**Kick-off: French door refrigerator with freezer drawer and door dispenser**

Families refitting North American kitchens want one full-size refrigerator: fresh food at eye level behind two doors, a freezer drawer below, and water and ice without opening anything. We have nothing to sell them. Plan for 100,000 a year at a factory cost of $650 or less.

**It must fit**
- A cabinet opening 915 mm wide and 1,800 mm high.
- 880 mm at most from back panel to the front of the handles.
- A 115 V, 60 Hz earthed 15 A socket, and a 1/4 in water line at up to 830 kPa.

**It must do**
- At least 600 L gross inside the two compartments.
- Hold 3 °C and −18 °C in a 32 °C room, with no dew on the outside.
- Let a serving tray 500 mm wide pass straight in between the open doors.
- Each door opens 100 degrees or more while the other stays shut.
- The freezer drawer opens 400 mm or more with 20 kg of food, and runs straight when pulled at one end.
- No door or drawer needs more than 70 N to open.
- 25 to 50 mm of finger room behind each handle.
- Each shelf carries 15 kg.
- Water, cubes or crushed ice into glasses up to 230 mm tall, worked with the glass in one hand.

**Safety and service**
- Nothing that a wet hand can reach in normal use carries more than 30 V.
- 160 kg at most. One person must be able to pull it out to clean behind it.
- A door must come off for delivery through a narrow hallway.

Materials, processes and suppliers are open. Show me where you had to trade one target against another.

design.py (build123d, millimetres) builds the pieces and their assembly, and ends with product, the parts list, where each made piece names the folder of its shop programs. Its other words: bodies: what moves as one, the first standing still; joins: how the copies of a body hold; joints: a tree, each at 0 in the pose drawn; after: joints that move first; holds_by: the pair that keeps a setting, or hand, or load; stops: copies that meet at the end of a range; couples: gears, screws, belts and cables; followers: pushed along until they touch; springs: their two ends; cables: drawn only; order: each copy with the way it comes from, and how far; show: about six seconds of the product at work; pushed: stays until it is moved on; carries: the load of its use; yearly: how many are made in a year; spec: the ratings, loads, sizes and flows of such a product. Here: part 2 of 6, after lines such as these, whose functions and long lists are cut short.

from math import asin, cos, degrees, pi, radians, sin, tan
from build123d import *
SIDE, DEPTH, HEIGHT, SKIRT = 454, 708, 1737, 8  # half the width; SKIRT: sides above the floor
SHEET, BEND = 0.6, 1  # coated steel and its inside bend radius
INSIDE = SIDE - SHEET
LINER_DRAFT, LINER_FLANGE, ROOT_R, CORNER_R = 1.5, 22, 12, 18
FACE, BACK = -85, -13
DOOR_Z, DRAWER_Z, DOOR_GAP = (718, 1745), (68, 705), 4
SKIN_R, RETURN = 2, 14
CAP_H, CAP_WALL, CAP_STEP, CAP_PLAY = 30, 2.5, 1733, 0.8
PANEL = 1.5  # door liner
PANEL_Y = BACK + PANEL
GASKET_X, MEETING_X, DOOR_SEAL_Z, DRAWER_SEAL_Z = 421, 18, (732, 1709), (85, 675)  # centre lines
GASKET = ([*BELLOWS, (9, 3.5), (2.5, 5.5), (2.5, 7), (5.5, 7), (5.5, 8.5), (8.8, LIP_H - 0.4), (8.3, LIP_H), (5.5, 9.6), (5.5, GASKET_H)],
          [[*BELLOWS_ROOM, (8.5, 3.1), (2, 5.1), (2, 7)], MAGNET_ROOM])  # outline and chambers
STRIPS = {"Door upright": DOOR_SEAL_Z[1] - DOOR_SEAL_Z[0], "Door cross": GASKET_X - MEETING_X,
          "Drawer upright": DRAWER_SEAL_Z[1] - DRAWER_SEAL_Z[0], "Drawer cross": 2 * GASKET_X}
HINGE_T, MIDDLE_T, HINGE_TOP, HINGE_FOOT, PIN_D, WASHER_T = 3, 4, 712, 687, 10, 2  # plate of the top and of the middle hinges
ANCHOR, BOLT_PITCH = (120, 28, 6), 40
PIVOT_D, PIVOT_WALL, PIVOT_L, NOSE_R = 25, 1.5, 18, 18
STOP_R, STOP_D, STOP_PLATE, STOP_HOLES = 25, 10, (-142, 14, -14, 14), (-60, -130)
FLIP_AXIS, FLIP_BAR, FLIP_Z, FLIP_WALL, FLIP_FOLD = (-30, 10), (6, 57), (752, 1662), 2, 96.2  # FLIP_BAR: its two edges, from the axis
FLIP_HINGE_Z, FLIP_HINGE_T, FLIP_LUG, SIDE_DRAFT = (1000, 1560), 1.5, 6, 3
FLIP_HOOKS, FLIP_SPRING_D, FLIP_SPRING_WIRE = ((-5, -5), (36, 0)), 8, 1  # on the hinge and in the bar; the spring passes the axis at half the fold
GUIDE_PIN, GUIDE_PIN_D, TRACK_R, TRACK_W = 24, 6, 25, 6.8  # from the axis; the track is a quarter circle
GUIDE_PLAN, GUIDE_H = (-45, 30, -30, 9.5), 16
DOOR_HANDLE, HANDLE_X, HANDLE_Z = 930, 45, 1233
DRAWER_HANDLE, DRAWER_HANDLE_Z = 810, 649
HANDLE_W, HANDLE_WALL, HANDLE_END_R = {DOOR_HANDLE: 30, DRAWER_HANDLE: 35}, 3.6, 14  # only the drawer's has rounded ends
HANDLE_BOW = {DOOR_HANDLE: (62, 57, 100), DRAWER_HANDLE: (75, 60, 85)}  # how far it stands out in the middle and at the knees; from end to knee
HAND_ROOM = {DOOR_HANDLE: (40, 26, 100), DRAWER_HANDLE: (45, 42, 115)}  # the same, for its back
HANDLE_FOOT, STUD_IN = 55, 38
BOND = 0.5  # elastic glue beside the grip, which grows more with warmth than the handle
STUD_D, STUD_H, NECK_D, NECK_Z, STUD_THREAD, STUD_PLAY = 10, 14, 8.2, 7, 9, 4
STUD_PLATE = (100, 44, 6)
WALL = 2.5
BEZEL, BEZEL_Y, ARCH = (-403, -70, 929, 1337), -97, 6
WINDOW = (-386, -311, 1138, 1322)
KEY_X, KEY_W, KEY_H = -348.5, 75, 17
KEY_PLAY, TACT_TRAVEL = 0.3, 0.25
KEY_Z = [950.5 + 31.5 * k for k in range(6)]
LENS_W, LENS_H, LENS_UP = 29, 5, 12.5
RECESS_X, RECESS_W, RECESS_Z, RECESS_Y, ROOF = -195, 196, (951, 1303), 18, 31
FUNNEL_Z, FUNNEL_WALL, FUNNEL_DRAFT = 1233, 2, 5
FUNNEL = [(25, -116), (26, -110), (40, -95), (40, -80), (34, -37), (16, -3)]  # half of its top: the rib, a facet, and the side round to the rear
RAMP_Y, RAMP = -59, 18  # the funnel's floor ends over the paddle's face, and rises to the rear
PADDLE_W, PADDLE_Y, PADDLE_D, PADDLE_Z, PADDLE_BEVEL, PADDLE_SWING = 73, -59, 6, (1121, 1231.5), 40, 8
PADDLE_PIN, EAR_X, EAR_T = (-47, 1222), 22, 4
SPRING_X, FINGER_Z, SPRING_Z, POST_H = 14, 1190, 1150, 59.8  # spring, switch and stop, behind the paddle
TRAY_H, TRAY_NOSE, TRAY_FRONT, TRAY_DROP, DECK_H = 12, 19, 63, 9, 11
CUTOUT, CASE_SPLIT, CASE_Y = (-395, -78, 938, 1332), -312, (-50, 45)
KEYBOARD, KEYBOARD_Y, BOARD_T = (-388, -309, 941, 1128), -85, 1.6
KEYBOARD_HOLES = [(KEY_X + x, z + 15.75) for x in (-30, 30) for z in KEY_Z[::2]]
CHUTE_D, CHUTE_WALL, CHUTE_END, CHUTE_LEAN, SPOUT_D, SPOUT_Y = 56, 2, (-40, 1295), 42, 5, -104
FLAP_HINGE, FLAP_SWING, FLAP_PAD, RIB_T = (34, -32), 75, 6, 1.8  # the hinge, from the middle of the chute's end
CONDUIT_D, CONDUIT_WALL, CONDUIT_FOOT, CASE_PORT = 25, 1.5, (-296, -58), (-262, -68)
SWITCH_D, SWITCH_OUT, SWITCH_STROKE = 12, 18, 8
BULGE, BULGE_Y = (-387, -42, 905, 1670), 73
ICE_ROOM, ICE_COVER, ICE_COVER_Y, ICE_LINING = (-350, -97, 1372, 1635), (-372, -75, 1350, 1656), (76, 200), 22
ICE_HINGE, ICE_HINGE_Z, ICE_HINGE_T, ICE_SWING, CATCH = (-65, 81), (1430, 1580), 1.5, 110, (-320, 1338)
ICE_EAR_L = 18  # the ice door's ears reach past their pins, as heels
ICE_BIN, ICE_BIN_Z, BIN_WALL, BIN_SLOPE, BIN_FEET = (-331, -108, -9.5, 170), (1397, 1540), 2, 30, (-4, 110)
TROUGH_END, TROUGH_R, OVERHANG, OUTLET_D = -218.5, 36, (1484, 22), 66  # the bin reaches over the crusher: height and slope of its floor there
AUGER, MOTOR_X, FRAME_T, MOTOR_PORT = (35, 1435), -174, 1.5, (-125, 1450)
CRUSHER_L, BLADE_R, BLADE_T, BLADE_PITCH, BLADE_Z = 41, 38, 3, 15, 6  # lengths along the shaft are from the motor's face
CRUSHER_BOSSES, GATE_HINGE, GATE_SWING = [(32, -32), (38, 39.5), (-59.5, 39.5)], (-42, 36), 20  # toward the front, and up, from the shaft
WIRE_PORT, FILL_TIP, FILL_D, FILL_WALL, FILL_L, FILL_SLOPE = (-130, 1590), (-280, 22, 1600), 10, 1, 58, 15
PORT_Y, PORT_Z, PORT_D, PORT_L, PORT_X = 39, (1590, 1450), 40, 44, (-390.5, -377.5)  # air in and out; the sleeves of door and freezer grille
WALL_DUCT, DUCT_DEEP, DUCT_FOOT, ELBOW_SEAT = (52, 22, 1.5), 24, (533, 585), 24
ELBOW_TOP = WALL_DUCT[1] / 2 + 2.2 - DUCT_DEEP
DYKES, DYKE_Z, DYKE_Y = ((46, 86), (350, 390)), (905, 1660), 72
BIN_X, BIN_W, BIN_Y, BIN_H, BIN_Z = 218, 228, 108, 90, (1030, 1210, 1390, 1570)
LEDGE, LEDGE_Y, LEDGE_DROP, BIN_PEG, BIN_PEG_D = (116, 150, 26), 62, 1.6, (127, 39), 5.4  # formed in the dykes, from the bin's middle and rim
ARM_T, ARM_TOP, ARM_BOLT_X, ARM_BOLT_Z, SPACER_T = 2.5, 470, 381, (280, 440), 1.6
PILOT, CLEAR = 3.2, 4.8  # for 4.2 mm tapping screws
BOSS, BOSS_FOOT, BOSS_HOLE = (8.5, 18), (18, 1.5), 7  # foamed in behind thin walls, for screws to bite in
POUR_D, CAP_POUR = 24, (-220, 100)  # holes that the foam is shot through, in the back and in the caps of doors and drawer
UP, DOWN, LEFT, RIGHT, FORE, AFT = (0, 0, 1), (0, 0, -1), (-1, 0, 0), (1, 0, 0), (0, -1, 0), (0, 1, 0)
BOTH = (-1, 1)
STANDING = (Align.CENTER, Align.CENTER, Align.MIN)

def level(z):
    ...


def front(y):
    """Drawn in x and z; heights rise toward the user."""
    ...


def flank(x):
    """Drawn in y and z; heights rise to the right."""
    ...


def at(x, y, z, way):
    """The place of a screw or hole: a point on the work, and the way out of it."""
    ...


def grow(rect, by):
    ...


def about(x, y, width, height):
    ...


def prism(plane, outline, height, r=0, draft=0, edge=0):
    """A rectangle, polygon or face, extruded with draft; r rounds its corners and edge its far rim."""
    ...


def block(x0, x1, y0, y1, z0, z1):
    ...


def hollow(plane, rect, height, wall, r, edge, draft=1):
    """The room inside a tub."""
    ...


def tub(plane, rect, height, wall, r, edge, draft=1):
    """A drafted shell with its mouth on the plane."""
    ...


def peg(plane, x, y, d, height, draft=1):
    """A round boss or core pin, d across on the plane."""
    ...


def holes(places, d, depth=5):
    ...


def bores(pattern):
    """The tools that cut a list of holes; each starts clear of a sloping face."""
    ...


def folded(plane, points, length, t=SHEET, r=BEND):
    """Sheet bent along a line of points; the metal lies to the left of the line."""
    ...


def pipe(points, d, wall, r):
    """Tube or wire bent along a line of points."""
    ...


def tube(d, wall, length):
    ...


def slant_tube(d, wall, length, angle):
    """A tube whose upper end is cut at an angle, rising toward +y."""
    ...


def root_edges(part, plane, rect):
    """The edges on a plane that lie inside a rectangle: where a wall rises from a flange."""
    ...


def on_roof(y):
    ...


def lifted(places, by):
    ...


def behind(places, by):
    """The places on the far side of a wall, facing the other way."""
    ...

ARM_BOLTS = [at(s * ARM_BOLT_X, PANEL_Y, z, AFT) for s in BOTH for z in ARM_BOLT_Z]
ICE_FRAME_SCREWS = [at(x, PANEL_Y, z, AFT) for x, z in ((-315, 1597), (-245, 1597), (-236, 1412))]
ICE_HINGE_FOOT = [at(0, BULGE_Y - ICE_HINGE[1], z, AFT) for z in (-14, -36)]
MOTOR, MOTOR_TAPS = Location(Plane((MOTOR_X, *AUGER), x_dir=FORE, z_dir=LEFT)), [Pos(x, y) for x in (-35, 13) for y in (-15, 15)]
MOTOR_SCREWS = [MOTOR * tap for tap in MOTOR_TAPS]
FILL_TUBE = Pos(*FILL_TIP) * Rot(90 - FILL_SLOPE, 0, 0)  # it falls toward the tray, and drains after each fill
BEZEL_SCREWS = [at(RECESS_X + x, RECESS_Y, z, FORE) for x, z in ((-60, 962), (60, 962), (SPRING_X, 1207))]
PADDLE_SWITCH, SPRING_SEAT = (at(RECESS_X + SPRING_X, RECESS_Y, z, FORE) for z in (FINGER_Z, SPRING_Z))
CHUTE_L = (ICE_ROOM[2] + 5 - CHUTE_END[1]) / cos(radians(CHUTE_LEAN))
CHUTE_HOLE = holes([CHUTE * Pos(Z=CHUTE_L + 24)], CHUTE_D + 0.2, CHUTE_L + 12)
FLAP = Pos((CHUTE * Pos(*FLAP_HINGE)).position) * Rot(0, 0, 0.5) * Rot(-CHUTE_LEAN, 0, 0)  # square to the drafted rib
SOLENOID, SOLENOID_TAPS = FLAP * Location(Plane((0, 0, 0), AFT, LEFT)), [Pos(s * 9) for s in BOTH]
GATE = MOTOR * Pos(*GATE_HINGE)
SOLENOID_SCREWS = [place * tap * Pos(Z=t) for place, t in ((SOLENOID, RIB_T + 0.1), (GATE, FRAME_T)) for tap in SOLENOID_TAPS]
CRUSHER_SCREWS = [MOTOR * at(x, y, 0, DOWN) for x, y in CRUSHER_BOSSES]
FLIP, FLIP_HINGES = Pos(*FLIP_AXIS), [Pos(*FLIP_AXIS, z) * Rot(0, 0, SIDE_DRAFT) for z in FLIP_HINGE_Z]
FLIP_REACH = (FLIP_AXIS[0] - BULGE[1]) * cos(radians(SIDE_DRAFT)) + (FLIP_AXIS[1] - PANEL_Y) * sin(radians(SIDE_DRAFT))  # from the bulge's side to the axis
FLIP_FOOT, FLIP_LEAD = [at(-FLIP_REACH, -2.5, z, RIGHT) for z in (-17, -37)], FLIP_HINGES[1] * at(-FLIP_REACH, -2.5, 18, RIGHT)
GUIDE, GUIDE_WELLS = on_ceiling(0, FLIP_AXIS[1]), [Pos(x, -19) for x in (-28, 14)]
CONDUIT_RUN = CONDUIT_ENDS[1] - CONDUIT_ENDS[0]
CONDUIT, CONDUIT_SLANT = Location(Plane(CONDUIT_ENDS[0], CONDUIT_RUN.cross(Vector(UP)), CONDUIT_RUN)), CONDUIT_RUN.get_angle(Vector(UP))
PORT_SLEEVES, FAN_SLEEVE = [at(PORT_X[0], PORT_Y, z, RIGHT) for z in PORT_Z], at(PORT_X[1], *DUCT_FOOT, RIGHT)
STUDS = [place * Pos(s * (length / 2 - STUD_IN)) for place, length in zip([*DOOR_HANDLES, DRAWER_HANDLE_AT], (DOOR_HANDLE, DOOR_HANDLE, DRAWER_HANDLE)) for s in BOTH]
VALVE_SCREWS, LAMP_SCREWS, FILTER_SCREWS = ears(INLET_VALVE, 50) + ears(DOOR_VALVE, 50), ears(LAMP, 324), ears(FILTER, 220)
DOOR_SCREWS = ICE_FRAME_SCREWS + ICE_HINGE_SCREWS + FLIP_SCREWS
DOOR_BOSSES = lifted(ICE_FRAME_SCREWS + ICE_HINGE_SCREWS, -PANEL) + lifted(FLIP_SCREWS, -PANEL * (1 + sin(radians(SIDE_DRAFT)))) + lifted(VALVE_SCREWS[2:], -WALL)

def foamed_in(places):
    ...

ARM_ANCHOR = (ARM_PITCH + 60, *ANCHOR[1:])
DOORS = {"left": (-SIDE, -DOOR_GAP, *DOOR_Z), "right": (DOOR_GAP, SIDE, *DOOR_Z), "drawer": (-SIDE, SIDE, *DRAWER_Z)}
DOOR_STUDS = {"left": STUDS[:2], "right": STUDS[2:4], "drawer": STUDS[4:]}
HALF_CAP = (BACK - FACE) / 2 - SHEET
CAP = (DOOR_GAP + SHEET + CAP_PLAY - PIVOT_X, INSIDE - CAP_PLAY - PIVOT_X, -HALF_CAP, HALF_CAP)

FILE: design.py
def skin(door):
    x0, x1, z0, z1 = DOORS[door]
    with BuildPart() as part:
        add(folded(level(z0), [(x0 + RETURN, BACK), (x0, BACK), (x0, FACE), (x1, FACE), (x1, BACK), (x1 - RETURN, BACK)], z1 - z0, r=SKIN_R))
        add(block(x0, x1, BACK - SHEET - SKIN_R, BACK, CAP_STEP, HEIGHT + 20), mode=Mode.SUBTRACT)  # clears the top hinge
        add(bores(holes(DOOR_STUDS[door], 7)), mode=Mode.SUBTRACT)
        if door == "left":
            add(prism(front(FACE), CUTOUT, -SHEET, r=6), mode=Mode.SUBTRACT)
    return part.part


def make_left_skin():
    return skin("left")


def make_right_skin():
    return skin("right")

def make_drawer_skin():
    return skin("drawer")


def cap_ribs(height, spots):
    return [prism(level(height - 1), about(x, 0, 1.6, 2 * HALF_CAP - 3), 6 - height, draft=0.5) for x in spots]


def make_top_cap():  # stepped down at the hinge; the same piece, turned, for both doors
    step = CAP_H - DOOR_Z[1] + CAP_STEP
    high = (CAP[0], -105, *CAP[2:])
    with BuildPart() as part:
        add([prism(level(0), CAP, step, SKIN_R + 0.5, 0.5), prism(level(0), high, CAP_H, SKIN_R + 0.5, 0.5)])
        add([hollow(level(0), rect, height, CAP_WALL, 0, 0, 0.5) for rect, height in ((CAP, step), (high, CAP_H))], mode=Mode.SUBTRACT)
        add(cap_ribs(CAP_H, (-340, -260, -180)))
        add([peg(level(step - 1), 0, 0, PIVOT_D + 6, 1 - step), peg(level(step), 0, 0, PIVOT_D + 6, HEIGHT - CAP_STEP - 0.9)])
        add([peg(level(CAP_H), 0, 0, PIVOT_D + 0.7, WALL - CAP_H, 0.5), peg(level(0), 0, 0, PIVOT_D - 3, WALL, 0)], mode=Mode.SUBTRACT)
    return part.part


def make_bottom_cap():  # socket for the hinge pin, bosses for the door stop; drawn upside down
    with BuildPart() as part:
        add(tub(level(0), CAP, CAP_H, CAP_WALL, SKIN_R + 0.5, 0.5, 0.5))
        add(cap_ribs(CAP_H, (-340, -260, -180, -100, -45, 0)))
        add(prism(level(CAP_H - 1), (-45, CAP[1] - 1.5, -1, 1), 6 - CAP_H, draft=0.5))
        add([peg(level(CAP_H - 1), 0, 0, PIN_D + 7, 6 - CAP_H), *[peg(level(CAP_H - 1), x, 0, 9.5, -16) for x in STOP_HOLES]])
        add([peg(level(CAP_H), 0, 0, PIN_D + 0.7, -CAP_H, 0.5), *[peg(level(CAP_H), x, 0, PILOT + 0.3, -20, 0.5) for x in STOP_HOLES]], mode=Mode.SUBTRACT)
        add(peg(level(CAP_H), CAP_POUR[0], 0, POUR_D, -CAP_WALL, 0), mode=Mode.SUBTRACT)
    return part.part


def make_drawer_cap():
    with BuildPart() as part:
        add(tub(level(0), (CAP_PLAY - INSIDE, INSIDE - CAP_PLAY, *CAP[2:]), CAP_H, CAP_WALL, SKIN_R + 0.5, 0.5, 0.5))
        add(cap_ribs(CAP_H, range(-350, 351, 100)))
        add(peg(level(CAP_H), CAP_POUR[1], 0, POUR_D, -CAP_WALL, 0), mode=Mode.SUBTRACT)
    return part.part


MOUNDS = {"left": [(BULGE, BULGE_Y, 34)], "right": [((*dyke, *DYKE_Z), DYKE_Y, 16) for dyke in DYKES], "drawer": [((-330, 330, 135, 640), 8, 30)]}


def door_panel(door):
    x0, x1, z0, z1 = DOORS[door]
    return x0 + 5, x1 - 5, z0 + 2, min(z1 - 2, CAP_STEP - 1)


def door_tool(door, skin, margin=0):
    """The foam side of a door liner, grown by skin: a plate with raised dykes or a bulge, and the ice room sunk into it."""
    base, less = front(BACK + skin), skin - PANEL
    with BuildPart() as part:
        add(prism(base, grow(door_panel(door), margin), 20))
        for rect, top, r in MOUNDS[door]:
            add(prism(base, grow(rect, less), PANEL_Y - top, r + less, SIDE_DRAFT, 8 + less))
            fillet(root_edges(part, base, grow(rect, 2)), 5 - less)
        if door == "right":  # ledges for the bins
            add([prism(base, grow(about(BIN_X + s * (LEDGE[0] + LEDGE[1]) / 2, z - LEDGE_DROP - LEDGE[2] / 2, LEDGE[1] - LEDGE[0], LEDGE[2]), less), BACK + skin - LEDGE_Y - less, 9 + less, SIDE_DRAFT, 3 + less)
                 for z in BIN_Z for s in BOTH])
        if door == "left":
            rim = front(BULGE_Y + less)
            add(prism(rim, grow(ICE_ROOM, -less), BULGE_Y - PANEL_Y, 20 - less, 3, 6 - less), mode=Mode.SUBTRACT)
            fillet(root_edges(part, rim, grow(ICE_ROOM, 3)), 6 + less)
    return part.part


PORT_HOLES = holes(behind(PORT_SLEEVES, -3), PORT_D + 0.2, PORT_L)
ICE_HOLES = CHUTE_HOLE + PORT_HOLES + holes(behind([FILL_TUBE], -25), FILL_D + 0.1, FILL_L - 25)
LEDGE_HOLES = holes([at(BIN_X + s * BIN_PEG[0], BIN_PEG[1], z - 3, UP) for z in BIN_Z for s in BOTH], BIN_PEG_D + 0.6, 12)
LEAD_HOLES = holes([at(x, PANEL_Y, z, AFT) for x, z in (WIRE_PORT, MOTOR_PORT)], 16) + holes([FLIP_LEAD], 6)

DOOR_HOLES = {"left": holes(DOOR_SCREWS, BOSS_HOLE) + LEAD_HOLES + ICE_HOLES, "right": LEDGE_HOLES, "drawer": holes(ARM_BOLTS, 12.2)}


def door_liner(door):
    with BuildPart() as part:
        add(door_tool(door, PANEL))
        add(door_tool(door, 0, 10), mode=Mode.SUBTRACT)
        add(bores(DOOR_HOLES[door]), mode=Mode.SUBTRACT)
    return part.part


def make_left_liner():
    return door_liner("left")


def make_right_liner():
    return door_liner("right")


def make_drawer_liner():
    return door_liner("drawer")


ARM_ANCHORS = [Pos(s * ARM_BOLT_X, BACK, sum(ARM_BOLT_Z) / 2) * Rot(90, 0, 90) for s in BOTH]
STUD_PLATES = [stud * Pos(Z=-SHEET) * Rot(180, 0, 0) for stud in STUDS]


def make_fill_heater():
    return Pos(Z=FILL_L - 18) * tube(FILL_D + 1, 0.5, 18)


def door_foam(door, pattern):
    x0, x1, z0, z1 = DOORS[door]
    with BuildPart() as part:
        add(prism(level(z0 + CAP_H), grow((x0, x1, FACE, BACK), -SHEET), z1 - z0 - 2 * CAP_H, r=SKIN_R))
        add(door_tool(door, 0) & block(x0 + RETURN, x1 - RETURN, BACK - 1, DEPTH, z0 + CAP_H, z1 - CAP_H))
        add([stud * prism(level(0), about(0, 0, STUD_PLATE[0] + 1, STUD_PLATE[1] + 1), -SHEET - STUD_PLATE[2]) for stud in DOOR_STUDS[door]], mode=Mode.SUBTRACT)
        if door == "left":
            add([case_body(0), *foamed_in(DOOR_BOSSES), CONDUIT * peg(level(0), 0, 0, CONDUIT_D, CONDUIT_RUN.length + 10, 0)], mode=Mode.SUBTRACT)
            add(FILL_TUBE * peg(level(FILL_L - 18), 0, 0, FILL_D + 1, 18, 0), mode=Mode.SUBTRACT)
        if door == "drawer":
            add([place * prism(level(0), about(0, 0, ARM_ANCHOR[0] + 1, ANCHOR[1] + 1), ANCHOR[2]) for place in ARM_ANCHORS], mode=Mode.SUBTRACT)
        add(bores(pattern + holes(DOOR_STUDS[door], 6.5, 10)), mode=Mode.SUBTRACT)
    return part.part


def make_left_foam():
    return door_foam("left", ICE_HOLES)


def make_right_foam():
    return door_foam("right", LEDGE_HOLES)


def make_drawer_foam():
    return door_foam("drawer", holes(ARM_BOLTS, 6.5, 11))


def gasket(length):
    """A bellows with a chamber for the magnet, mitred at both ends; length is that of its centre line."""
    with BuildSketch() as section:
        Polygon(*GASKET[0], align=None)
        for chamber in GASKET[1]:
            Polygon(*chamber, align=None, mode=Mode.SUBTRACT)
    with BuildPart() as part:
        add(prism(flank(-length), section.sketch, 2 * length))
        for s in BOTH:
            split(bisect_by=Plane((s * length / 2, 0, 0), z_dir=(-s, 1, 0)))
    return part.part


def make_door_upright_gasket():
    return gasket(STRIPS["Door upright"])


def make_door_cross_gasket():
    return gasket(STRIPS["Door cross"])


def make_drawer_upright_gasket():
    return gasket(STRIPS["Drawer upright"])


def make_drawer_cross_gasket():
    return gasket(STRIPS["Drawer cross"])


def frame_places(x0, x1, z0, z1):
    """The two uprights and the two cross strips of a gasket."""
    x, z = (x0 + x1) / 2, (z0 + z1) / 2
    place = lambda px, pz, turn: Pos(px, PANEL_Y, pz) * Rot(-90, 0, turn)
    return [place(x0, z, 90), place(x1, z, -90)], [place(x, z0, 0), place(x, z1, 180)]


LEFT_SEAL, RIGHT_SEAL = frame_places(-GASKET_X, -MEETING_X, *DOOR_SEAL_Z), frame_places(MEETING_X, GASKET_X, *DOOR_SEAL_Z)
DRAWER_SEAL = frame_places(-GASKET_X, GASKET_X, *DRAWER_SEAL_Z)
SEALS = {"Door upright": LEFT_SEAL[0] + RIGHT_SEAL[0], "Door cross": LEFT_SEAL[1] + RIGHT_SEAL[1],
         "Drawer upright": DRAWER_SEAL[0], "Drawer cross": DRAWER_SEAL[1]}


# ---- Flip mullion: both doors seal on it, and a track on the ceiling folds it away as the left door opens; drawn about its axis

FLIP_RECT, FLIP_MOUTH = (*FLIP_BAR, *FLIP_Z), front(SHEET - FLIP_AXIS[1])
FLIP_DEEP, FLIP_SPRING_Z = SHEET - 2 * FLIP_AXIS[1], FLIP_HINGE_Z[1] + FLIP_SPRING_D / 2
FLIP_LUGS = FLIP_HINGE_Z[0], FLIP_HINGE_Z[1] - FLIP_HINGE_T - FLIP_LUG - 0.6  # one stands on the lower hinge, one lies under the upper
FLIP_HOLES = holes([Pos(Z=z + FLIP_LUG) for z in FLIP_LUGS], 3, FLIP_LUG + 1) + holes([Pos(GUIDE_PIN, 0, FLIP_Z[1])], GUIDE_PIN_D - 0.1, 14)
FLIP_SPRING_ENDS = (FLIP_HINGES[1] * Pos(*FLIP_HOOKS[0], FLIP_SPRING_D / 2)).position, (FLIP * Pos(*FLIP_HOOKS[1], FLIP_SPRING_Z)).position
FLIP_SPRING_L = (FLIP_SPRING_ENDS[1] - FLIP_SPRING_ENDS[0]).length


def flip_room():
    """Its hollow, and the notch for the spring and the heater's lead."""
    rects = grow(FLIP_RECT, -FLIP_WALL), (FLIP_BAR[0] - 1, FLIP_BAR[0] + 4, FLIP_SPRING_Z - 5, FLIP_SPRING_Z + 19)
    return Part() + [prism(FLIP_MOUTH, rect, FLIP_DEEP + FLIP_WALL, draft=0.5) for rect in rects]


def make_flip_mullion(pattern=FLIP_HOLES):
    floor = front(FLIP_AXIS[1] - FLIP_WALL)
    with BuildPart() as part:
        add(prism(FLIP_MOUTH, FLIP_RECT, FLIP_DEEP, draft=0.5))
        add([prism(FLIP_MOUTH, (-4, FLIP_BAR[0] + 1, z, z + FLIP_LUG), -13.5, draft=0.5) for z in FLIP_LUGS])
        add(flip_room(), mode=Mode.SUBTRACT)
        add(prism(floor, about(sum(FLIP_BAR) / 2, FLIP_Z[1] - 11, FLIP_BAR[1] - FLIP_BAR[0] - 2, 1.8), 16, draft=0.5))  # second seat of the guide pin
        add(peg(floor, FLIP_HOOKS[1][0] + 2.8, FLIP_SPRING_Z, 5, 12))  # takes the spring's hook
        if pattern:
            add(bores(pattern), mode=Mode.SUBTRACT)
    return part.part


def make_flip_face():  # steel, for the magnets of both doors
    with BuildPart() as part:
        add(prism(FLIP_MOUTH, FLIP_RECT, SHEET, r=1))
    return part.part


def make_flip_heater():  # keeps the face dry
    return prism(FLIP_MOUTH, grow(FLIP_RECT, -5), -0.5)


def make_flip_core():
    (x0, x1, z0, z1), deep = grow(FLIP_RECT, -FLIP_WALL - 0.1), FLIP_DEEP + FLIP_WALL + 0.5
    with BuildPart() as part:
        add(prism(FLIP_MOUTH.offset(-0.5), (x0, x1, z0, z1 - 13), deep, draft=0.6))
        add(prism(front(FLIP_AXIS[1] - FLIP_WALL), (0, FLIP_HOOKS[1][0] + 8, FLIP_SPRING_Z - 6, FLIP_SPRING_Z + 20), -deep, draft=0.6), mode=Mode.SUBTRACT)
    return part.part


def make_flip_hinge():
    with BuildPart() as part:
        add(folded(front(4), [(4, 0), (-FLIP_REACH, 0), (-FLIP_REACH, -45)], 13, FLIP_HINGE_T, FLIP_HINGE_T))
        add(bores(holes(lifted(FLIP_FOOT, FLIP_HINGE_T), CLEAR) + holes([Pos()], 3.3) + holes([Pos(*FLIP_HOOKS[0])], 2)), mode=Mode.SUBTRACT)
    return part.part


def make_flip_spring():  # holds the mullion folded; past its dead point it unfolds it, and so draws the door shut
    return tube(FLIP_SPRING_D, FLIP_SPRING_WIRE, FLIP_SPRING_L)


def track(more):
    """The path of the guide pin, grown by more: a flared mouth, a quarter circle, and a straight by which the mullion is slid in."""
    x, r = FLIP_AXIS[0] + GUIDE_PIN, TRACK_W / 2 + more
    flare = -(TRACK_R + r) * cos(radians(45))
    with BuildSketch() as plan:
        with Locations((x, TRACK_R)):
            Circle(TRACK_R + r)
            Circle(TRACK_R - r, mode=Mode.SUBTRACT)
            Rectangle(60, 60, align=Align.MAX, mode=Mode.INTERSECT)
            Polygon((0, -TRACK_R - r), (40, -TRACK_R - r), (40, r - TRACK_R), (0, r - TRACK_R), align=None)
            Polygon((flare, flare), (flare, flare + 4), (flare - 4, flare + 12), (flare - 12, flare + 12), align=None)
    return plan.sketch


def make_flip_guide():
    with BuildPart() as part:
        add([prism(level(0), GUIDE_PLAN, GUIDE_H, draft=LINER_DRAFT), prism(level(0), (*GUIDE_PLAN[:2], GUIDE_PLAN[3] - 1.6, GUIDE_PLAN[3]), -5.5, draft=1)])  # the lip fills the liner's rounded mouth
        add(prism(level(0), grow(GUIDE_PLAN, -2), GUIDE_H - 2, draft=LINER_DRAFT), mode=Mode.SUBTRACT)
        add(prism(level(GUIDE_H), track(2), 0.5 - GUIDE_H, draft=0.5) & prism(level(0), grow(GUIDE_PLAN, -1), GUIDE_H, draft=LINER_DRAFT))
        add(prism(level(GUIDE_H), track(0), WALL - GUIDE_H, draft=0.5), mode=Mode.SUBTRACT)
        for well in GUIDE_WELLS:
            add(well * peg(level(GUIDE_H), 0, 0, 13.5, -GUIDE_H))
            add([well * peg(level(GUIDE_H), 0, 0, 10, WALL - GUIDE_H), well * peg(level(0), 0, 0, CLEAR, WALL, 0)], mode=Mode.SUBTRACT)
    return part.part


# ---- Handles: along x, standing on the door at z = 0

def handle_body(length, inset):
    top, shoulder, knee = HANDLE_BOW[length]
    top, shoulder, knee, end, half = top - inset, shoulder - inset, length / 2 - knee, length / 2 - inset, HANDLE_W[length] / 2 - inset
    rounded = length == DRAWER_HANDLE
    tip = (end + 2, 9 - inset) if rounded else (end - 0.3, 8 - inset)
    with BuildSketch() as bow:
        with BuildLine():
            crown = ThreePointArc((-knee, shoulder), (0, top), (knee, shoulder))
            for s in BOTH:
                TangentArc((s * knee, shoulder), (s * tip[0], tip[1]), tangent=(crown % (s > 0)) * s)
            Polyline((-tip[0], tip[1]), (-tip[0] - 0.3, 0), (tip[0] + 0.3, 0), tip)
        make_face()
    with BuildPart() as part:
        add(prism(front(2 * half), bow.sketch, 4 * half))
        add(prism(level(0), about(0, 0, 2 * end if rounded else 2 * length, 2 * half), top + 1, rounded * (HANDLE_END_R - inset), 1.5), mode=Mode.INTERSECT)
        crowns = [f for f in part.faces() if f.normal_at().Z > 0.2]
        if not (rounded and inset > 1):
            fillet([e for e in part.edges() if sum(e in f.edges() for f in crowns) == 1 and e.center().Z > 8], max(3.5 - inset, 1))
    return part.part


def hand_room(length, more=0):
    """The room for the hand under a handle."""
    top, shoulder, knee = HAND_ROOM[length]
    foot, knee = length / 2 - HANDLE_FOOT, length / 2 - knee
    with BuildSketch() as gap:
        with BuildLine():
            ThreePointArc((-knee, shoulder + more), (0, top + more), (knee, shoulder + more))
            Polyline((knee, shoulder + more), (foot, more), (foot, -1), (-foot, -1), (-foot, more), (-knee, shoulder + more))
        make_face()
        if length == DRAWER_HANDLE:
            fillet([v for v in gap.vertices() if v.Y > 10], 80 + more)
    return prism(front(60), gap.sketch, 120)


def set_screw_holes(length):
    return holes([at(s * (length / 2 - STUD_IN), -HANDLE_W[length] / 2, NECK_Z, FORE) for s in BOTH], 4, HANDLE_W[length] / 2 - 2)


def handle(length, drilled):
    x, high = length / 2 - STUD_IN, HANDLE_BOW[length][1] - 4
    sockets = lambda d: [Pos(-x) * Circle(d / 2), Pos(x) * SlotOverall(d + STUD_PLAY, d)]  # one is a slot, which takes up the studs' pitch
    posts = [prism(level(high), outline, -high, draft=0.6) for outline in (*sockets(STUD_D + 6.5), *[about(s * x, 0, 7, 60) for s in BOTH])]
    cores = [prism(level(0), outline, high, draft=2) & handle_body(length, HANDLE_WALL) for outline in sockets(STUD_D + 1.2)]
    with BuildPart() as bosses:
        add(posts)
        add(handle_body(length, 1), mode=Mode.INTERSECT)
    with BuildPart() as part:
        add(handle_body(length, 0))
        add([handle_body(length, HANDLE_WALL), hand_room(length)], mode=Mode.SUBTRACT)
        add(bosses.part)
        add(cores, mode=Mode.SUBTRACT)
        if drilled:
            add(bores(set_screw_holes(length)), mode=Mode.SUBTRACT)  # M4
    return part.part


def make_door_handle(drilled=True):
    return handle(DOOR_HANDLE, drilled)


def make_drawer_handle(drilled=True):
    return handle(DRAWER_HANDLE, drilled)


def grip(length):
    land = handle_body(length, HANDLE_WALL) & prism(level(0), about(0, 0, 120, 60), 80)  # centres it in the handle
    with BuildPart() as part:
        add(hand_room(length, WALL))
        add(hand_room(length), mode=Mode.SUBTRACT)
        add(handle_body(length, HANDLE_WALL + BOND) + land, mode=Mode.INTERSECT)
        add(prism(level(0), about(0, 0, length - 2 * HAND_ROOM[length][2] - 4, 60), 80), mode=Mode.INTERSECT)
    return part.part


def make_door_grip():  # closes the back of the handle
    return grip(DOOR_HANDLE)


def make_drawer_grip():
    return grip(DRAWER_HANDLE)


STUD_SOCKET, NECK_W = (4, 3.5), 4.2


def make_handle_stud():
    with BuildPart() as part:
        Cylinder(STUD_D / 2, STUD_H, align=STANDING)
        add(peg(level(0), 0, 0, 6, -STUD_THREAD, 0))  # M6
        with Locations((0, 0, NECK_Z - NECK_W / 2)):
            add(tube(STUD_D + 2, (STUD_D + 2 - NECK_D) / 2, NECK_W), mode=Mode.SUBTRACT)
        with BuildSketch(level(STUD_H)):
            RegularPolygon(STUD_SOCKET[0] / 2, 6, major_radius=False)
        extrude(amount=-STUD_SOCKET[1], mode=Mode.SUBTRACT)
    return part.part


# ---- Dispenser

def case_body(inset):
    """Shallow behind the keys and deep behind the recess."""
    mouth, rect = front(FACE + SHEET), grow(CUTOUT, WALL - inset)
    with BuildPart() as part:
        for x0, y in zip((rect[0], CASE_SPLIT + inset), CASE_Y):
            add(prism(mouth, (x0, *rect[1:]), FACE + SHEET - y - WALL + inset, 8.5 - inset, 1))
        if not inset:
            add(prism(mouth, grow(rect, 8), -WALL, 8, 1))
    return part.part


CASE_HOLES = CHUTE_HOLE + holes([CONDUIT * Pos(Z=16)], CONDUIT_D + 0.2, 16) + holes([at(*CASE_PORT, CUTOUT[3] + WALL, UP)], 14)


def make_dispenser_case(pattern=CASE_HOLES):
    with BuildPart() as part:
        add(case_body(0))
        add(case_body(WALL), mode=Mode.SUBTRACT)
        for post in [*BEZEL_SCREWS, SPRING_SEAT]:  # the last one backs the paddle's stop
            x, _, z = post.position
            add(peg(front(CASE_Y[1]), x, z, 9.5, CASE_Y[1] - RECESS_Y - WALL))
            add(peg(front(RECESS_Y + WALL), x, z, PILOT + 0.2, RECESS_Y + WALL - CASE_Y[1], 0.5), mode=Mode.SUBTRACT)
        add(bores(holes(VALVE_SCREWS[2:], BOSS_HOLE) + pattern), mode=Mode.SUBTRACT)
    return part.part


def recess(skin):
    """The alcove for the glass; its roof falls toward the back."""
    rect = grow((RECESS_X - RECESS_W / 2, RECESS_X + RECESS_W / 2, *RECESS_Z), skin)
    with BuildPart() as part:
        add(prism(front(BEZEL_Y), rect, BEZEL_Y - RECESS_Y - skin, 4 + skin, 1))
        split(bisect_by=Plane(on_roof(0) * Pos(Z=skin)), keep=Keep.BOTTOM)
    return part.part


def bezel_outline(inset):
    x0, x1, z0, z1 = grow(BEZEL, -inset)
    with BuildSketch() as outline:
        with BuildLine():
            SagittaArc((x0, z1), (x1, z1), ARCH)
            SagittaArc((x1, z0), (x0, z0), ARCH)
            Line((x0, z0), (x0, z1))
            Line((x1, z0), (x1, z1))
        make_face()
        fillet(outline.vertices(), 8 - inset)
    return outline.sketch


def funnel_plan(inset=0):
    with BuildSketch() as plan:
        Polygon(*[(RECESS_X + x, y) for x, y in FUNNEL], *[(RECESS_X - x, y) for x, y in FUNNEL[::-1]], align=None)
        if inset:
            offset(amount=-inset, kind=Kind.INTERSECTION)
    return plan.sketch


SPOUT_TOP = 1276
HATCH = [(10, 1251.5), (27.5, 1266), (30.5, 1284), (30.5, 1300), (5, 1300), (5, 1305)]  # half of the opening in the roof, for ice, flap and water tube
BEZEL_HOLES = holes(behind(SOLENOID_SCREWS[:2], RIB_T + 0.1), 3.4) + holes(behind([SOLENOID], 0), 6)

def make_bezel(pattern=BEZEL_HOLES):
    proud, inner = FACE - BEZEL_Y, front(BEZEL_Y + WALL)
    with BuildPart() as part:
        add(prism(front(FACE), bezel_outline(0), proud, draft=2, edge=2))
        add(prism(front(FACE), bezel_outline(WALL), proud - WALL, draft=2), mode=Mode.SUBTRACT)
        add(recess(WALL))
        x, root = FLAP.position.X, (FLAP.position.Y - BEZEL_Y - WALL) * tan(radians(0.5))
        add(prism(inner, (x - RIB_T - root, x + root, 1284, 1329), -44, draft=0.5))  # carries the flap's solenoid
        add(prism(level(RECESS_Z[1]), funnel_plan(), 2) & prism(front(BEZEL_Y), (-SIDE, 0, RECESS_Z[1], RECESS_Z[1] + 2), 30, draft=1))  # closes the top of the funnel
        add(recess(0), mode=Mode.SUBTRACT)
        add(prism(inner, [(RECESS_X + s * x, z) for s in BOTH for x, z in HATCH[::s]], -90, draft=-0.5), mode=Mode.SUBTRACT)
        add(prism(inner, WINDOW, WALL, r=6), mode=Mode.SUBTRACT)
        for z in KEY_Z:
            add([prism(inner, about(KEY_X, z, KEY_W + 0.5, KEY_H + 0.5), WALL, r=1.2), prism(inner, about(KEY_X, z + LENS_UP, LENS_W, LENS_H), WALL, r=1)], mode=Mode.SUBTRACT)
        for x, z in KEYBOARD_HOLES:
            add(peg(inner, x, z, 6.5, BEZEL_Y + WALL - KEYBOARD_Y))
            add(peg(front(KEYBOARD_Y), x, z, 2.3, KEYBOARD_Y - BEZEL_Y - WALL, 0.5), mode=Mode.SUBTRACT)
        add(peg(front(RECESS_Y), RECESS_X + SPRING_X, SPRING_Z, 11, POST_H))  # guides the spring and stops the paddle
        add(peg(front(RECESS_Y + WALL), RECESS_X + SPRING_X, SPRING_Z, 6.5, POST_H), mode=Mode.SUBTRACT)
        add(bores(holes(BEZEL_SCREWS, CLEAR) + holes([PADDLE_SWITCH], SWITCH_D) + pattern), mode=Mode.SUBTRACT)
    return part.part


def make_window():
    with BuildPart() as part:
        add(prism(front(BEZEL_Y + WALL), grow(WINDOW, -0.1), WALL, r=6))
        add(prism(front(BEZEL_Y + WALL), grow(WINDOW, 3), -1.5, r=6))  # lip
    return part.part


KEY_PROUD, TACT_H = 1.5, 5
KEYS = [Pos(KEY_X, BEZEL_Y + WALL, z) * Rot(90, 0, 0) for z in KEY_Z]
TACTS = [Pos(KEY_X, KEYBOARD_Y, z) * Rot(90, 0, 0) for z in KEY_Z]


def make_key():
    with BuildPart() as part:
        add(prism(level(0), about(0, 0, KEY_W, KEY_H), WALL + KEY_PROUD, 1, 1, 0.6))
        add(prism(level(0), about(0, 0, KEY_W + 4, KEY_H), -1.2))  # catches behind the bezel
        add(prism(level(-1.2), about(0, 0, KEY_W - 4, KEY_H - 4), 3.2, draft=1), mode=Mode.SUBTRACT)
        add(peg(level(2), 0, 0, 3, BEZEL_Y + WALL - KEYBOARD_Y + TACT_H + KEY_PLAY - 2))
    return part.part


def make_lens():
    with BuildPart() as part:
        add(prism(level(0), about(0, 0, LENS_W - 0.2, LENS_H - 0.2), WALL + 0.3, r=1))
        add(prism(level(0), about(0, 0, LENS_W + 6, LENS_H + 1), -1.4, r=1))
    return part.part


def make_key_board():
    with BuildPart() as part:
        add(prism(level(0), KEYBOARD, BOARD_T, r=2))
        with Locations(*KEYBOARD_HOLES):
            Hole(1.6)
    return part.part


def funnel_body(inset):
    """A faceted hood with a broad rib down its middle; inside, a ramp leads the ice over the paddle's top."""
    lip, low, rise = RAMP_Y + FUNNEL_WALL - inset, FUNNEL_Z + 0.75 * inset, -RAMP_Y * tan(radians(RAMP))
    side = [(-130, FUNNEL_Z - 1), (lip, FUNNEL_Z - 1), (lip, low), (lip - RAMP_Y, low + rise), (lip - RAMP_Y, HEIGHT), (-130, HEIGHT)]
    return prism(level(RECESS_Z[1]), funnel_plan(inset), FUNNEL_Z - RECESS_Z[1], draft=FUNNEL_DRAFT) & prism(flank(-SIDE), side, SIDE)


EAR_HOLES = holes([at(RECESS_X + s * (EAR_X + EAR_T / 2), *PADDLE_PIN, (s, 0, 0)) for s in BOTH], 3.3, EAR_T + 1)


def make_funnel(pattern=EAR_HOLES):
    tip, (y, z) = PADDLE_Y + WALL, PADDLE_PIN
    ear = [(tip - 0.05, FUNNEL_Z + 8), (tip + 0.05, z + 6.5), (y - 5.5, z - 6), (y + 5, z - 6), (y + 6, FUNNEL_Z + 8)]
    with BuildPart() as part:
        add(funnel_body(0))
        for s in BOTH:  # the paddle hangs on two ears, and rests against their front edges
            add(prism(level(FUNNEL_Z + 8), about(RECESS_X + s * EAR_X, y, EAR_T, 30), -30, draft=0.6) & prism(flank(-SIDE), ear, SIDE))
        add(funnel_body(FUNNEL_WALL), mode=Mode.SUBTRACT)
        add(peg(level(FUNNEL_Z), RECESS_X, SPOUT_Y, SPOUT_D + 4.4, 8))  # socket for the spout
        add(peg(level(FUNNEL_Z), RECESS_X, SPOUT_Y, SPOUT_D + 0.1, 8, 0), mode=Mode.SUBTRACT)
        split(bisect_by=Plane(on_roof(0)), keep=Keep.BOTTOM)
        if pattern:
            add(bores(pattern), mode=Mode.SUBTRACT)
    return part.part


FLAP_SEAT = (-FLAP_HINGE[0], -FLAP_HINGE[1], 0.5 - FLAP_PAD)  # the middle of its face; the pad is pressed 0.5 onto the chute
FLAP_HOLES = holes([at(-5, 0, 0, RIGHT)], 3.9, 16)


def make_chute_flap(pattern=FLAP_HOLES):  # a solenoid swings it down while ice is drawn
    x, y, z = FLAP_SEAT
    with BuildPart() as part:
        add([peg(level(z), x, y, CHUTE_D, -WALL, 0), prism(level(z), (x - 10, x + 10, 0, 12), -WALL), prism(level(z), (x - 10, -5, -4, 4), -WALL)])
        add([prism(level(z), (end - 3.5, end, -4, 4), 4 - z, draft=0.5) for end in (-5, -15)])  # two lugs grip the shaft's knurl
        if pattern:
            add(bores(pattern), mode=Mode.SUBTRACT)
    return part.part


def make_flap_pad():  # seals and insulates the chute
    return peg(level(0), 0, 0, CHUTE_D, FLAP_PAD, 0)


def make_spout():
    return tube(SPOUT_D, 0.5, SPOUT_TOP - FUNNEL_Z)


def make_chute():
    return slant_tube(CHUTE_D, CHUTE_WALL, CHUTE_L, CHUTE_LEAN)


def make_conduit():  # leads water tube and wires straight from the hollow pivot to the dispenser
    return slant_tube(CONDUIT_D, CONDUIT_WALL, CONDUIT_RUN.length, CONDUIT_SLANT)


CLEVIS = (EAR_T + WALL) / 2 + 0.3
PADDLE_HOLES = holes([at(s * (EAR_X + CLEVIS + 2), *PADDLE_PIN, (s, 0, 0)) for s in BOTH], 3, 12)


def paddle_body(inset):
    """A flat face with a bevel down its sides and along its foot."""
    rim = grow((-PADDLE_W / 2, PADDLE_W / 2, PADDLE_Z[0], PADDLE_Z[1] + 20), -inset / cos(radians(PADDLE_BEVEL)))
    return prism(front(PADDLE_Y + PADDLE_D), rim, PADDLE_D - inset, draft=PADDLE_BEVEL)


def make_paddle(pattern=PADDLE_HOLES):
    inner = front(PADDLE_Y + WALL)
    with BuildPart() as part:
        add(paddle_body(0))
        add(paddle_body(WALL), mode=Mode.SUBTRACT)
        split(bisect_by=Plane((0, PADDLE_Y + PADDLE_D, PADDLE_Z[1]), z_dir=(0, -0.02, 1)), keep=Keep.BOTTOM)
        for x in (EAR_X - CLEVIS, EAR_X + CLEVIS):  # ribs beside the ears, the finger for the switch and the spring's seat
            add([prism(inner, about(s * x, PADDLE_PIN[1] - 5, WALL, 22), -14.5, draft=0.5) for s in BOTH])
        add(prism(inner, about(SPRING_X, FINGER_Z - 2, 3, 18), PADDLE_Y + WALL - RECESS_Y + SWITCH_OUT, draft=0.5))
        add(peg(inner, SPRING_X, SPRING_Z, 11, -4))
        add(peg(front(PADDLE_Y + WALL + 4), SPRING_X, SPRING_Z, 7, 4), mode=Mode.SUBTRACT)
        if pattern:
            add(bores(pattern), mode=Mode.SUBTRACT)
    return part.part


SPRING_D, SPRING_WIRE, SPRING_L = 14, 0.9, RECESS_Y - PADDLE_Y - WALL


def make_paddle_spring():
    return tube(SPRING_D, SPRING_WIRE, SPRING_L)


DRIP_TRAY = Pos(RECESS_X, BEZEL_Y, RECESS_Z[0]) * Rot(1, 0, 0)


def tray_plan(inset):
    half, depth = RECESS_W / 2 - 1.5, RECESS_Y - BEZEL_Y - 4
    with BuildSketch() as plan:
        Polygon((-TRAY_FRONT, -TRAY_NOSE), (TRAY_FRONT, -TRAY_NOSE), (half, 0), (half - 2, depth), (2 - half, depth), (-half, 0), align=None)
        if inset:
            offset(amount=-inset, kind=Kind.INTERSECTION)
    return plan.sketch


def make_drip_tray():  # its faceted nose hangs down in front of the bezel
    with BuildPart() as part:
        for inset, floor, mode in ((0, 0, Mode.ADD), (3.2, 2.2, Mode.SUBTRACT)):
            side = [(-TRAY_NOSE, floor - TRAY_DROP), (0, floor), (200, floor), (200, TRAY_H), (-TRAY_NOSE, TRAY_H)]
            add(prism(level(TRAY_H), tray_plan(inset), -TRAY_H - TRAY_DROP, draft=1) & prism(flank(-RECESS_W), side, 2 * RECESS_W), mode=mode)
        add(prism(level(TRAY_H), tray_plan(1.8), -WALL), mode=Mode.SUBTRACT)  # ledge for the grille
        add(prism(front(-TRAY_NOSE), [(s * (RECESS_W / 2 + z - 3.5), z) for s in BOTH for z in (-20, 20)[::s]], -150, draft=1), mode=Mode.INTERSECT)  # clears the rounded corners of the recess
    return part.part


def make_drip_grille():  # a slotted deck on a bevelled skirt, a step above the tray's rim
    with BuildPart() as part:
        for inset, top, mode in ((2.1, DECK_H, Mode.ADD), (2.1 + WALL, DECK_H - WALL, Mode.SUBTRACT)):
            add([prism(level(0), tray_plan(inset), WALL), prism(level(WALL), tray_plan(inset), top, draft=20)], mode=mode)
        with BuildSketch(level(DECK_H)):
            with Locations((0, 47)):
                with GridLocations(0, 24, 1, 5):
                    SlotOverall(144, 10)
            with Locations((0, 23)):
                Circle(13, mode=Mode.SUBTRACT)  # marks where the glass stands
                Circle(5)
        extrude(amount=WALL, mode=Mode.SUBTRACT)
    return part.part


# ---- Ice room

def fill_notch():
    return prism(front(BACK), about(FILL_TIP[0], 1610, FILL_D + 4, 32), -10, r=3)


def make_ice_frame():
    x0, shelf, (y, z) = ICE_BIN[0] - 5, ICE_BIN_Z[0] - FRAME_T, AUGER
    with BuildPart() as part:
        add(block(x0, MOTOR_X - 2 * FRAME_T, PANEL_Y, PANEL_Y + FRAME_T, shelf + 2 * FRAME_T, 1610))
        add(folded(flank(x0), [(PANEL_Y, 1500), (PANEL_Y, shelf), (BIN_FEET[1] + 3.5, shelf), (BIN_FEET[1] + 3.5, shelf + 7.5)], TROUGH_END - 3 - x0, FRAME_T, FRAME_T))  # the lip holds the bin's foot
        add(block(MOTOR_X - 2 * CRUSHER_L - 10, TROUGH_END, y - 36, y + 61, shelf, shelf + FRAME_T), mode=Mode.SUBTRACT)  # lets the crusher slide on to its shaft
        add(folded(level(z - 50), [(-200, PANEL_Y), (MOTOR_X, PANEL_Y), (MOTOR_X, y + 66)], 100, FRAME_T, FRAME_T))
        add(bores(holes(lifted(ICE_FRAME_SCREWS, FRAME_T) + CRUSHER_SCREWS, CLEAR) + holes(lifted(MOTOR_SCREWS, FRAME_T), 4.5) + holes(SOLENOID_SCREWS[2:], 3.4)), mode=Mode.SUBTRACT)
        add([fill_notch(), *bores(holes(behind([MOTOR], 0), 14) + holes(behind([GATE], 0), 6))], mode=Mode.SUBTRACT)
    return part.part


def make_fill_tube():
    return tube(FILL_D, FILL_WALL, FILL_L)


def hopper(inset):
    """Upright walls over a floor that falls from three sides to a trough round the auger."""
    (y, z), r, rise = AUGER, TROUGH_R - inset, 300 * tan(radians(BIN_SLOPE))
    apex, end, floor = z - r / cos(radians(BIN_SLOPE)), TROUGH_END - inset, OVERHANG[0] + 0.7 * inset
    with BuildSketch() as section:
        Polygon((y - 300, apex + rise), (y, apex), (y + 300, apex + rise), align=None)
        fillet(section.vertices().sort_by(Axis.Y)[0], r)
    step = [(-SIDE, floor - 100), (end - 0.9, floor - 100), (end, floor), (end + 130, floor + 130 * tan(radians(OVERHANG[1]))), (end + 130, HEIGHT), (-SIDE, HEIGHT)]
    return prism(level(ICE_BIN_Z[1]), grow(ICE_BIN, -inset), -150, 6 - inset, 0.5) & prism(flank(-SIDE), section.sketch, SIDE) & prism(front(300), step, 400)


AUGER_D, AUGER_R, CRANK = 5, 7.5, 27
ICE_BIN_HOLES = holes([at(TROUGH_END, *AUGER, RIGHT)], OUTLET_D, 4) + holes([at(ICE_BIN[0], *AUGER, LEFT)], AUGER_D + 0.5, 6)


def make_ice_bin(pattern=ICE_BIN_HOLES):  # it slides off its drive and lifts out
    with BuildPart() as part:
        add(hopper(0))
        add([prism(level(ICE_BIN_Z[0] + 45), (ICE_BIN[0] + 16, TROUGH_END - 8, y - 1.2, y + 1.2), -45, draft=0.5) for y in BIN_FEET])
        add(hopper(BIN_WALL), mode=Mode.SUBTRACT)
        if pattern:
            add(bores(pattern), mode=Mode.SUBTRACT)
    return part.part


# A right-hand helix; its straight end passes through the wheel, and the first blade of the crusher pushes it round
AUGER_PATH = [(0, 0, 0), (0, 0, 14), *[(CRANK * cos(k * pi / 3), CRANK * sin(k * pi / 3), 26 + 6 * k) for k in range(13)], (CRANK, 0, 127)]
BLADE_EDGE = 3
AUGER_AT = Location(Plane((ICE_BIN[0] - 4, *AUGER), FORE, RIGHT)) * Rot(0, 0, -degrees(asin((BLADE_EDGE + AUGER_D / 2) / CRANK)))
WHEEL_AT, WHEEL_D = AUGER_AT * Pos(Z=TROUGH_END - ICE_BIN[0] + 4), OUTLET_D + 4


def make_auger():
    return pipe(AUGER_PATH, AUGER_D, 0, AUGER_R)


def make_auger_wheel():  # an open ring that runs in the bin's end wall; the ice passes through it
    with BuildPart() as part:
        add([peg(level(0), 0, 0, WHEEL_D, WALL, 0), peg(level(0), 0, 0, OUTLET_D - 0.5, -6, 0.5)])
        add(peg(level(-6), 0, 0, OUTLET_D - 4.5, 6 + WALL), mode=Mode.SUBTRACT)
        add(peg(level(WALL), CRANK, 0, AUGER_D + 5, -6 - WALL))
        add([peg(level(-6), CRANK, 0, AUGER_D + 0.15, 5.5, 0.6), peg(level(WALL), CRANK, 0, AUGER_D - 0.08, -3, 0)], mode=Mode.SUBTRACT)
    return part.part


# The crusher is drawn on the motor's face, with x toward the front and y up. Its blades turn forward under the shaft.
CHAMBER = [(40.5, -22), (40.5, 42), (-62, 42), (-62, -30), (-48, -48), (-30, -54.5), (23, -54.5)]
CRUSHER_BOSS_D, SPACER_D, SPACER_STEP = 9, (18, 14), 1.7
BLADES = [MOTOR * Pos(Z=BLADE_Z + k * BLADE_PITCH) for k in range(3)]
FIXED_BLADES = lifted(BLADES[:2], BLADE_PITCH / 2)
SPACERS = [place for k in (0, 1) for place in (BLADES[k] * Pos(Z=BLADE_T), BLADES[k + 1] * Rot(180, 0, 0))]


def chamber(more):
    with BuildSketch() as plan:
        Polygon(*CHAMBER, align=None)
        if more:
            offset(amount=more, kind=Kind.INTERSECTION)
    return prism(level(FRAME_T), plan.sketch, CRUSHER_L - FRAME_T + more, draft=0.5)


def crusher_outlet():
    return prism(level(FRAME_T), (-23, 22, -60, -50), CRUSHER_L - FRAME_T, draft=0.5)


def make_crusher_housing():  # ice comes in through its end, and drops into the chute
    mouth, end, deep = level(FRAME_T), level(CRUSHER_L), CRUSHER_L - FRAME_T
    with BuildPart() as part:
        add(chamber(WALL))
        add(chamber(0), mode=Mode.SUBTRACT)
        add([peg(end, x, y, CRUSHER_BOSS_D, -deep, 0.5) for x, y in CRUSHER_BOSSES])
        add([peg(plane, x, y, d, height, 0.5) for x, y in CRUSHER_BOSSES for plane, d, height in ((mouth, PILOT + 0.3, 19), (level(CRUSHER_L + WALL), 5, -20.5))], mode=Mode.SUBTRACT)
        add([peg(end, 0, 0, WHEEL_D + 2, WALL, 0), peg(end, *GATE_HINGE, 4.4, WALL, 0), crusher_outlet()], mode=Mode.SUBTRACT)
    return part.part


def make_crusher_blade():  # two toothed arms, keyed on the flats of the shaft
    teeth = [(x + u, BLADE_EDGE + v) for x in (35, 20, 13) for u, v in ((2.5, 0), (0, 4), (-2.5, 0))]
    arm = [(8, -9), (30, -7), (BLADE_R - 0.5, -2), *teeth, (8.5, 4), (5, 9)]
    with BuildSketch() as blade:
        Polygon(*arm, *[(-x, -y) for x, y in arm], align=None)
        add(Circle(WORM_SHAFT / 2 + 0.05) & Rectangle(WORM_FLAT + 0.1, WORM_SHAFT + 1), mode=Mode.SUBTRACT)
    return prism(level(0), blade.sketch, BLADE_T)


def make_fixed_blade():  # rides on the spacers, and forks over a boss of the housing
    x, y = CRUSHER_BOSSES[0]
    fork = Rot(0, 0, -45) * Pos((x * x + y * y) ** 0.5 + 5)
    teeth = [(u, v - y) for y in (16, 24, 32) for u, v in ((10, 3), (6, 0), (10, -3))]
    with BuildSketch() as blade:
        Polygon((-5, 12.5), (-12.5, 5), (-12.5, -5), (-5, -13), *teeth, (10, -41), (26, -45), (38.5, -23.5), (38.5, -16), (6, 12.5), align=None)
        add([Circle(SPACER_D[1] / 2 + 0.2), fork * SlotOverall(CRUSHER_BOSS_D + 10, CRUSHER_BOSS_D)], mode=Mode.SUBTRACT)
    return prism(level(0), blade.sketch, BLADE_T)


def make_blade_spacer():  # two of them hold a fixed blade between their shoulders
    half = (BLADE_PITCH - BLADE_T) / 2
    with BuildPart() as part:
        add([peg(level(0), 0, 0, SPACER_D[0], half - SPACER_STEP, 0.5), peg(level(half), 0, 0, SPACER_D[1], -SPACER_STEP, 0)])
        add(peg(level(0), 0, 0, WORM_SHAFT + 0.3, half, 0.5), mode=Mode.SUBTRACT)
    return part.part


GATE_Z = 7, CRUSHER_L - 0.5


def make_cube_gate():  # shut, it keeps the ice on the blades; a solenoid swings it back, and whole cubes drop through
    x, y = GATE_HINGE
    with BuildSketch() as section:
        with Locations((-x, -y)):
            Circle(WALL / 2 - x)
            Circle(-WALL / 2 - x, mode=Mode.SUBTRACT)
            Polygon((0, 0), (-50, 0), (-50, -50), (3, -50), align=None, mode=Mode.INTERSECT)
        Rectangle(WALL, y, align=(Align.CENTER, Align.MAX))
    with BuildPart() as part:
        add([prism(level(GATE_Z[0]), section.sketch, GATE_Z[1] - GATE_Z[0], draft=0.5), peg(level(GATE_Z[0]), 0, 0, 8.5, 14.5, 0.5), peg(level(GATE_Z[0]), 0, 0, 4.6, GATE_Z[1] - GATE_Z[0] + 3, 0.5)])
        add([peg(level(GATE_Z[0]), 0, 0, 4.2, 9, 0.6), peg(level(GATE_Z[0] + 9), 0, 0, 3.9, 3, 0)], mode=Mode.SUBTRACT)  # grips the shaft's knurl
    return part.part


def make_ice_hinge():
    foot = BULGE_Y - ICE_HINGE[1]
    with BuildPart() as part:
        add(folded(flank(-8), [(5, 0), (foot, 0), (foot, -44)], 16, ICE_HINGE_T, ICE_HINGE_T))
        add(bores(holes(lifted(ICE_HINGE_FOOT, ICE_HINGE_T), CLEAR) + holes([Pos()], 3.3)), mode=Mode.SUBTRACT)
    return part.part


ICE_PIN_HOLES = holes([Pos(*ICE_HINGE, z + 5) for z in ICE_HINGE_Z], 3, 6)


def make_ice_cover(pattern=ICE_PIN_HOLES):  # a door on two pins, held shut by a magnet
    mouth = front(ICE_COVER_Y[0])
    liner = Pos(*ICE_HINGE) * Rot(0, 0, ICE_SWING) * block(-20, 20, -20, BULGE_Y - ICE_HINGE[1], *ICE_COVER[2:])
    with BuildPart() as part:
        add([prism(mouth, (ICE_COVER[1] - 2, ICE_HINGE[0] + 6, z, z + 5), -ICE_EAR_L, draft=0.5) for z in ICE_HINGE_Z])
        add(liner, mode=Mode.SUBTRACT)  # their heels stop it, flat on the liner
        add(tub(mouth, ICE_COVER, ICE_COVER_Y[0] - ICE_COVER_Y[1], WALL, 30, 12, 2))
        add(prism(mouth, about(*CATCH, 30, 28), -WALL, r=2))
        if pattern:
            add(bores(pattern), mode=Mode.SUBTRACT)
    return part.part


LINING_Y = BULGE_Y - 0.5

def make_ice_lining():  # its rim is the seal; the wedge keeps the bin on its drive
    more, height = (ICE_COVER_Y[0] - LINING_Y) * tan(radians(2)) - WALL, LINING_Y - ICE_COVER_Y[1] + WALL
    rim, rect = front(LINING_Y), grow(ICE_COVER, more)
    wedge = prism(front(ICE_COVER_Y[1] - WALL - ICE_LINING), (ICE_COVER[0] - 3, ICE_BIN[0] + 1.5, ICE_BIN_Z[1] - 30, ICE_BIN_Z[1]), 24, draft=15)
    with BuildPart() as part:
        add(prism(rim, rect, height, 30 + more, 2, 12 - WALL))
        add(prism(rim, grow(rect, -ICE_LINING), height + ICE_LINING, 9, 2) - wedge, mode=Mode.SUBTRACT)
    return part.part


def elbow_plan(inset):
    x, y, mouth = WALL_DUCT[0] / 2 + 2.7 - inset, inset - 23, ELBOW_SEAT + 12 - inset
    return [(-x, mouth), (-x, y + 15), (15 - x, y), (x - 15, y), (x, y + 15), (x, mouth)]


def elbow_body(inset=0):
    return prism(level(ELBOW_TOP - inset), elbow_plan(inset), -2 * (DUCT_DEEP + ELBOW_TOP - inset), draft=0.5)
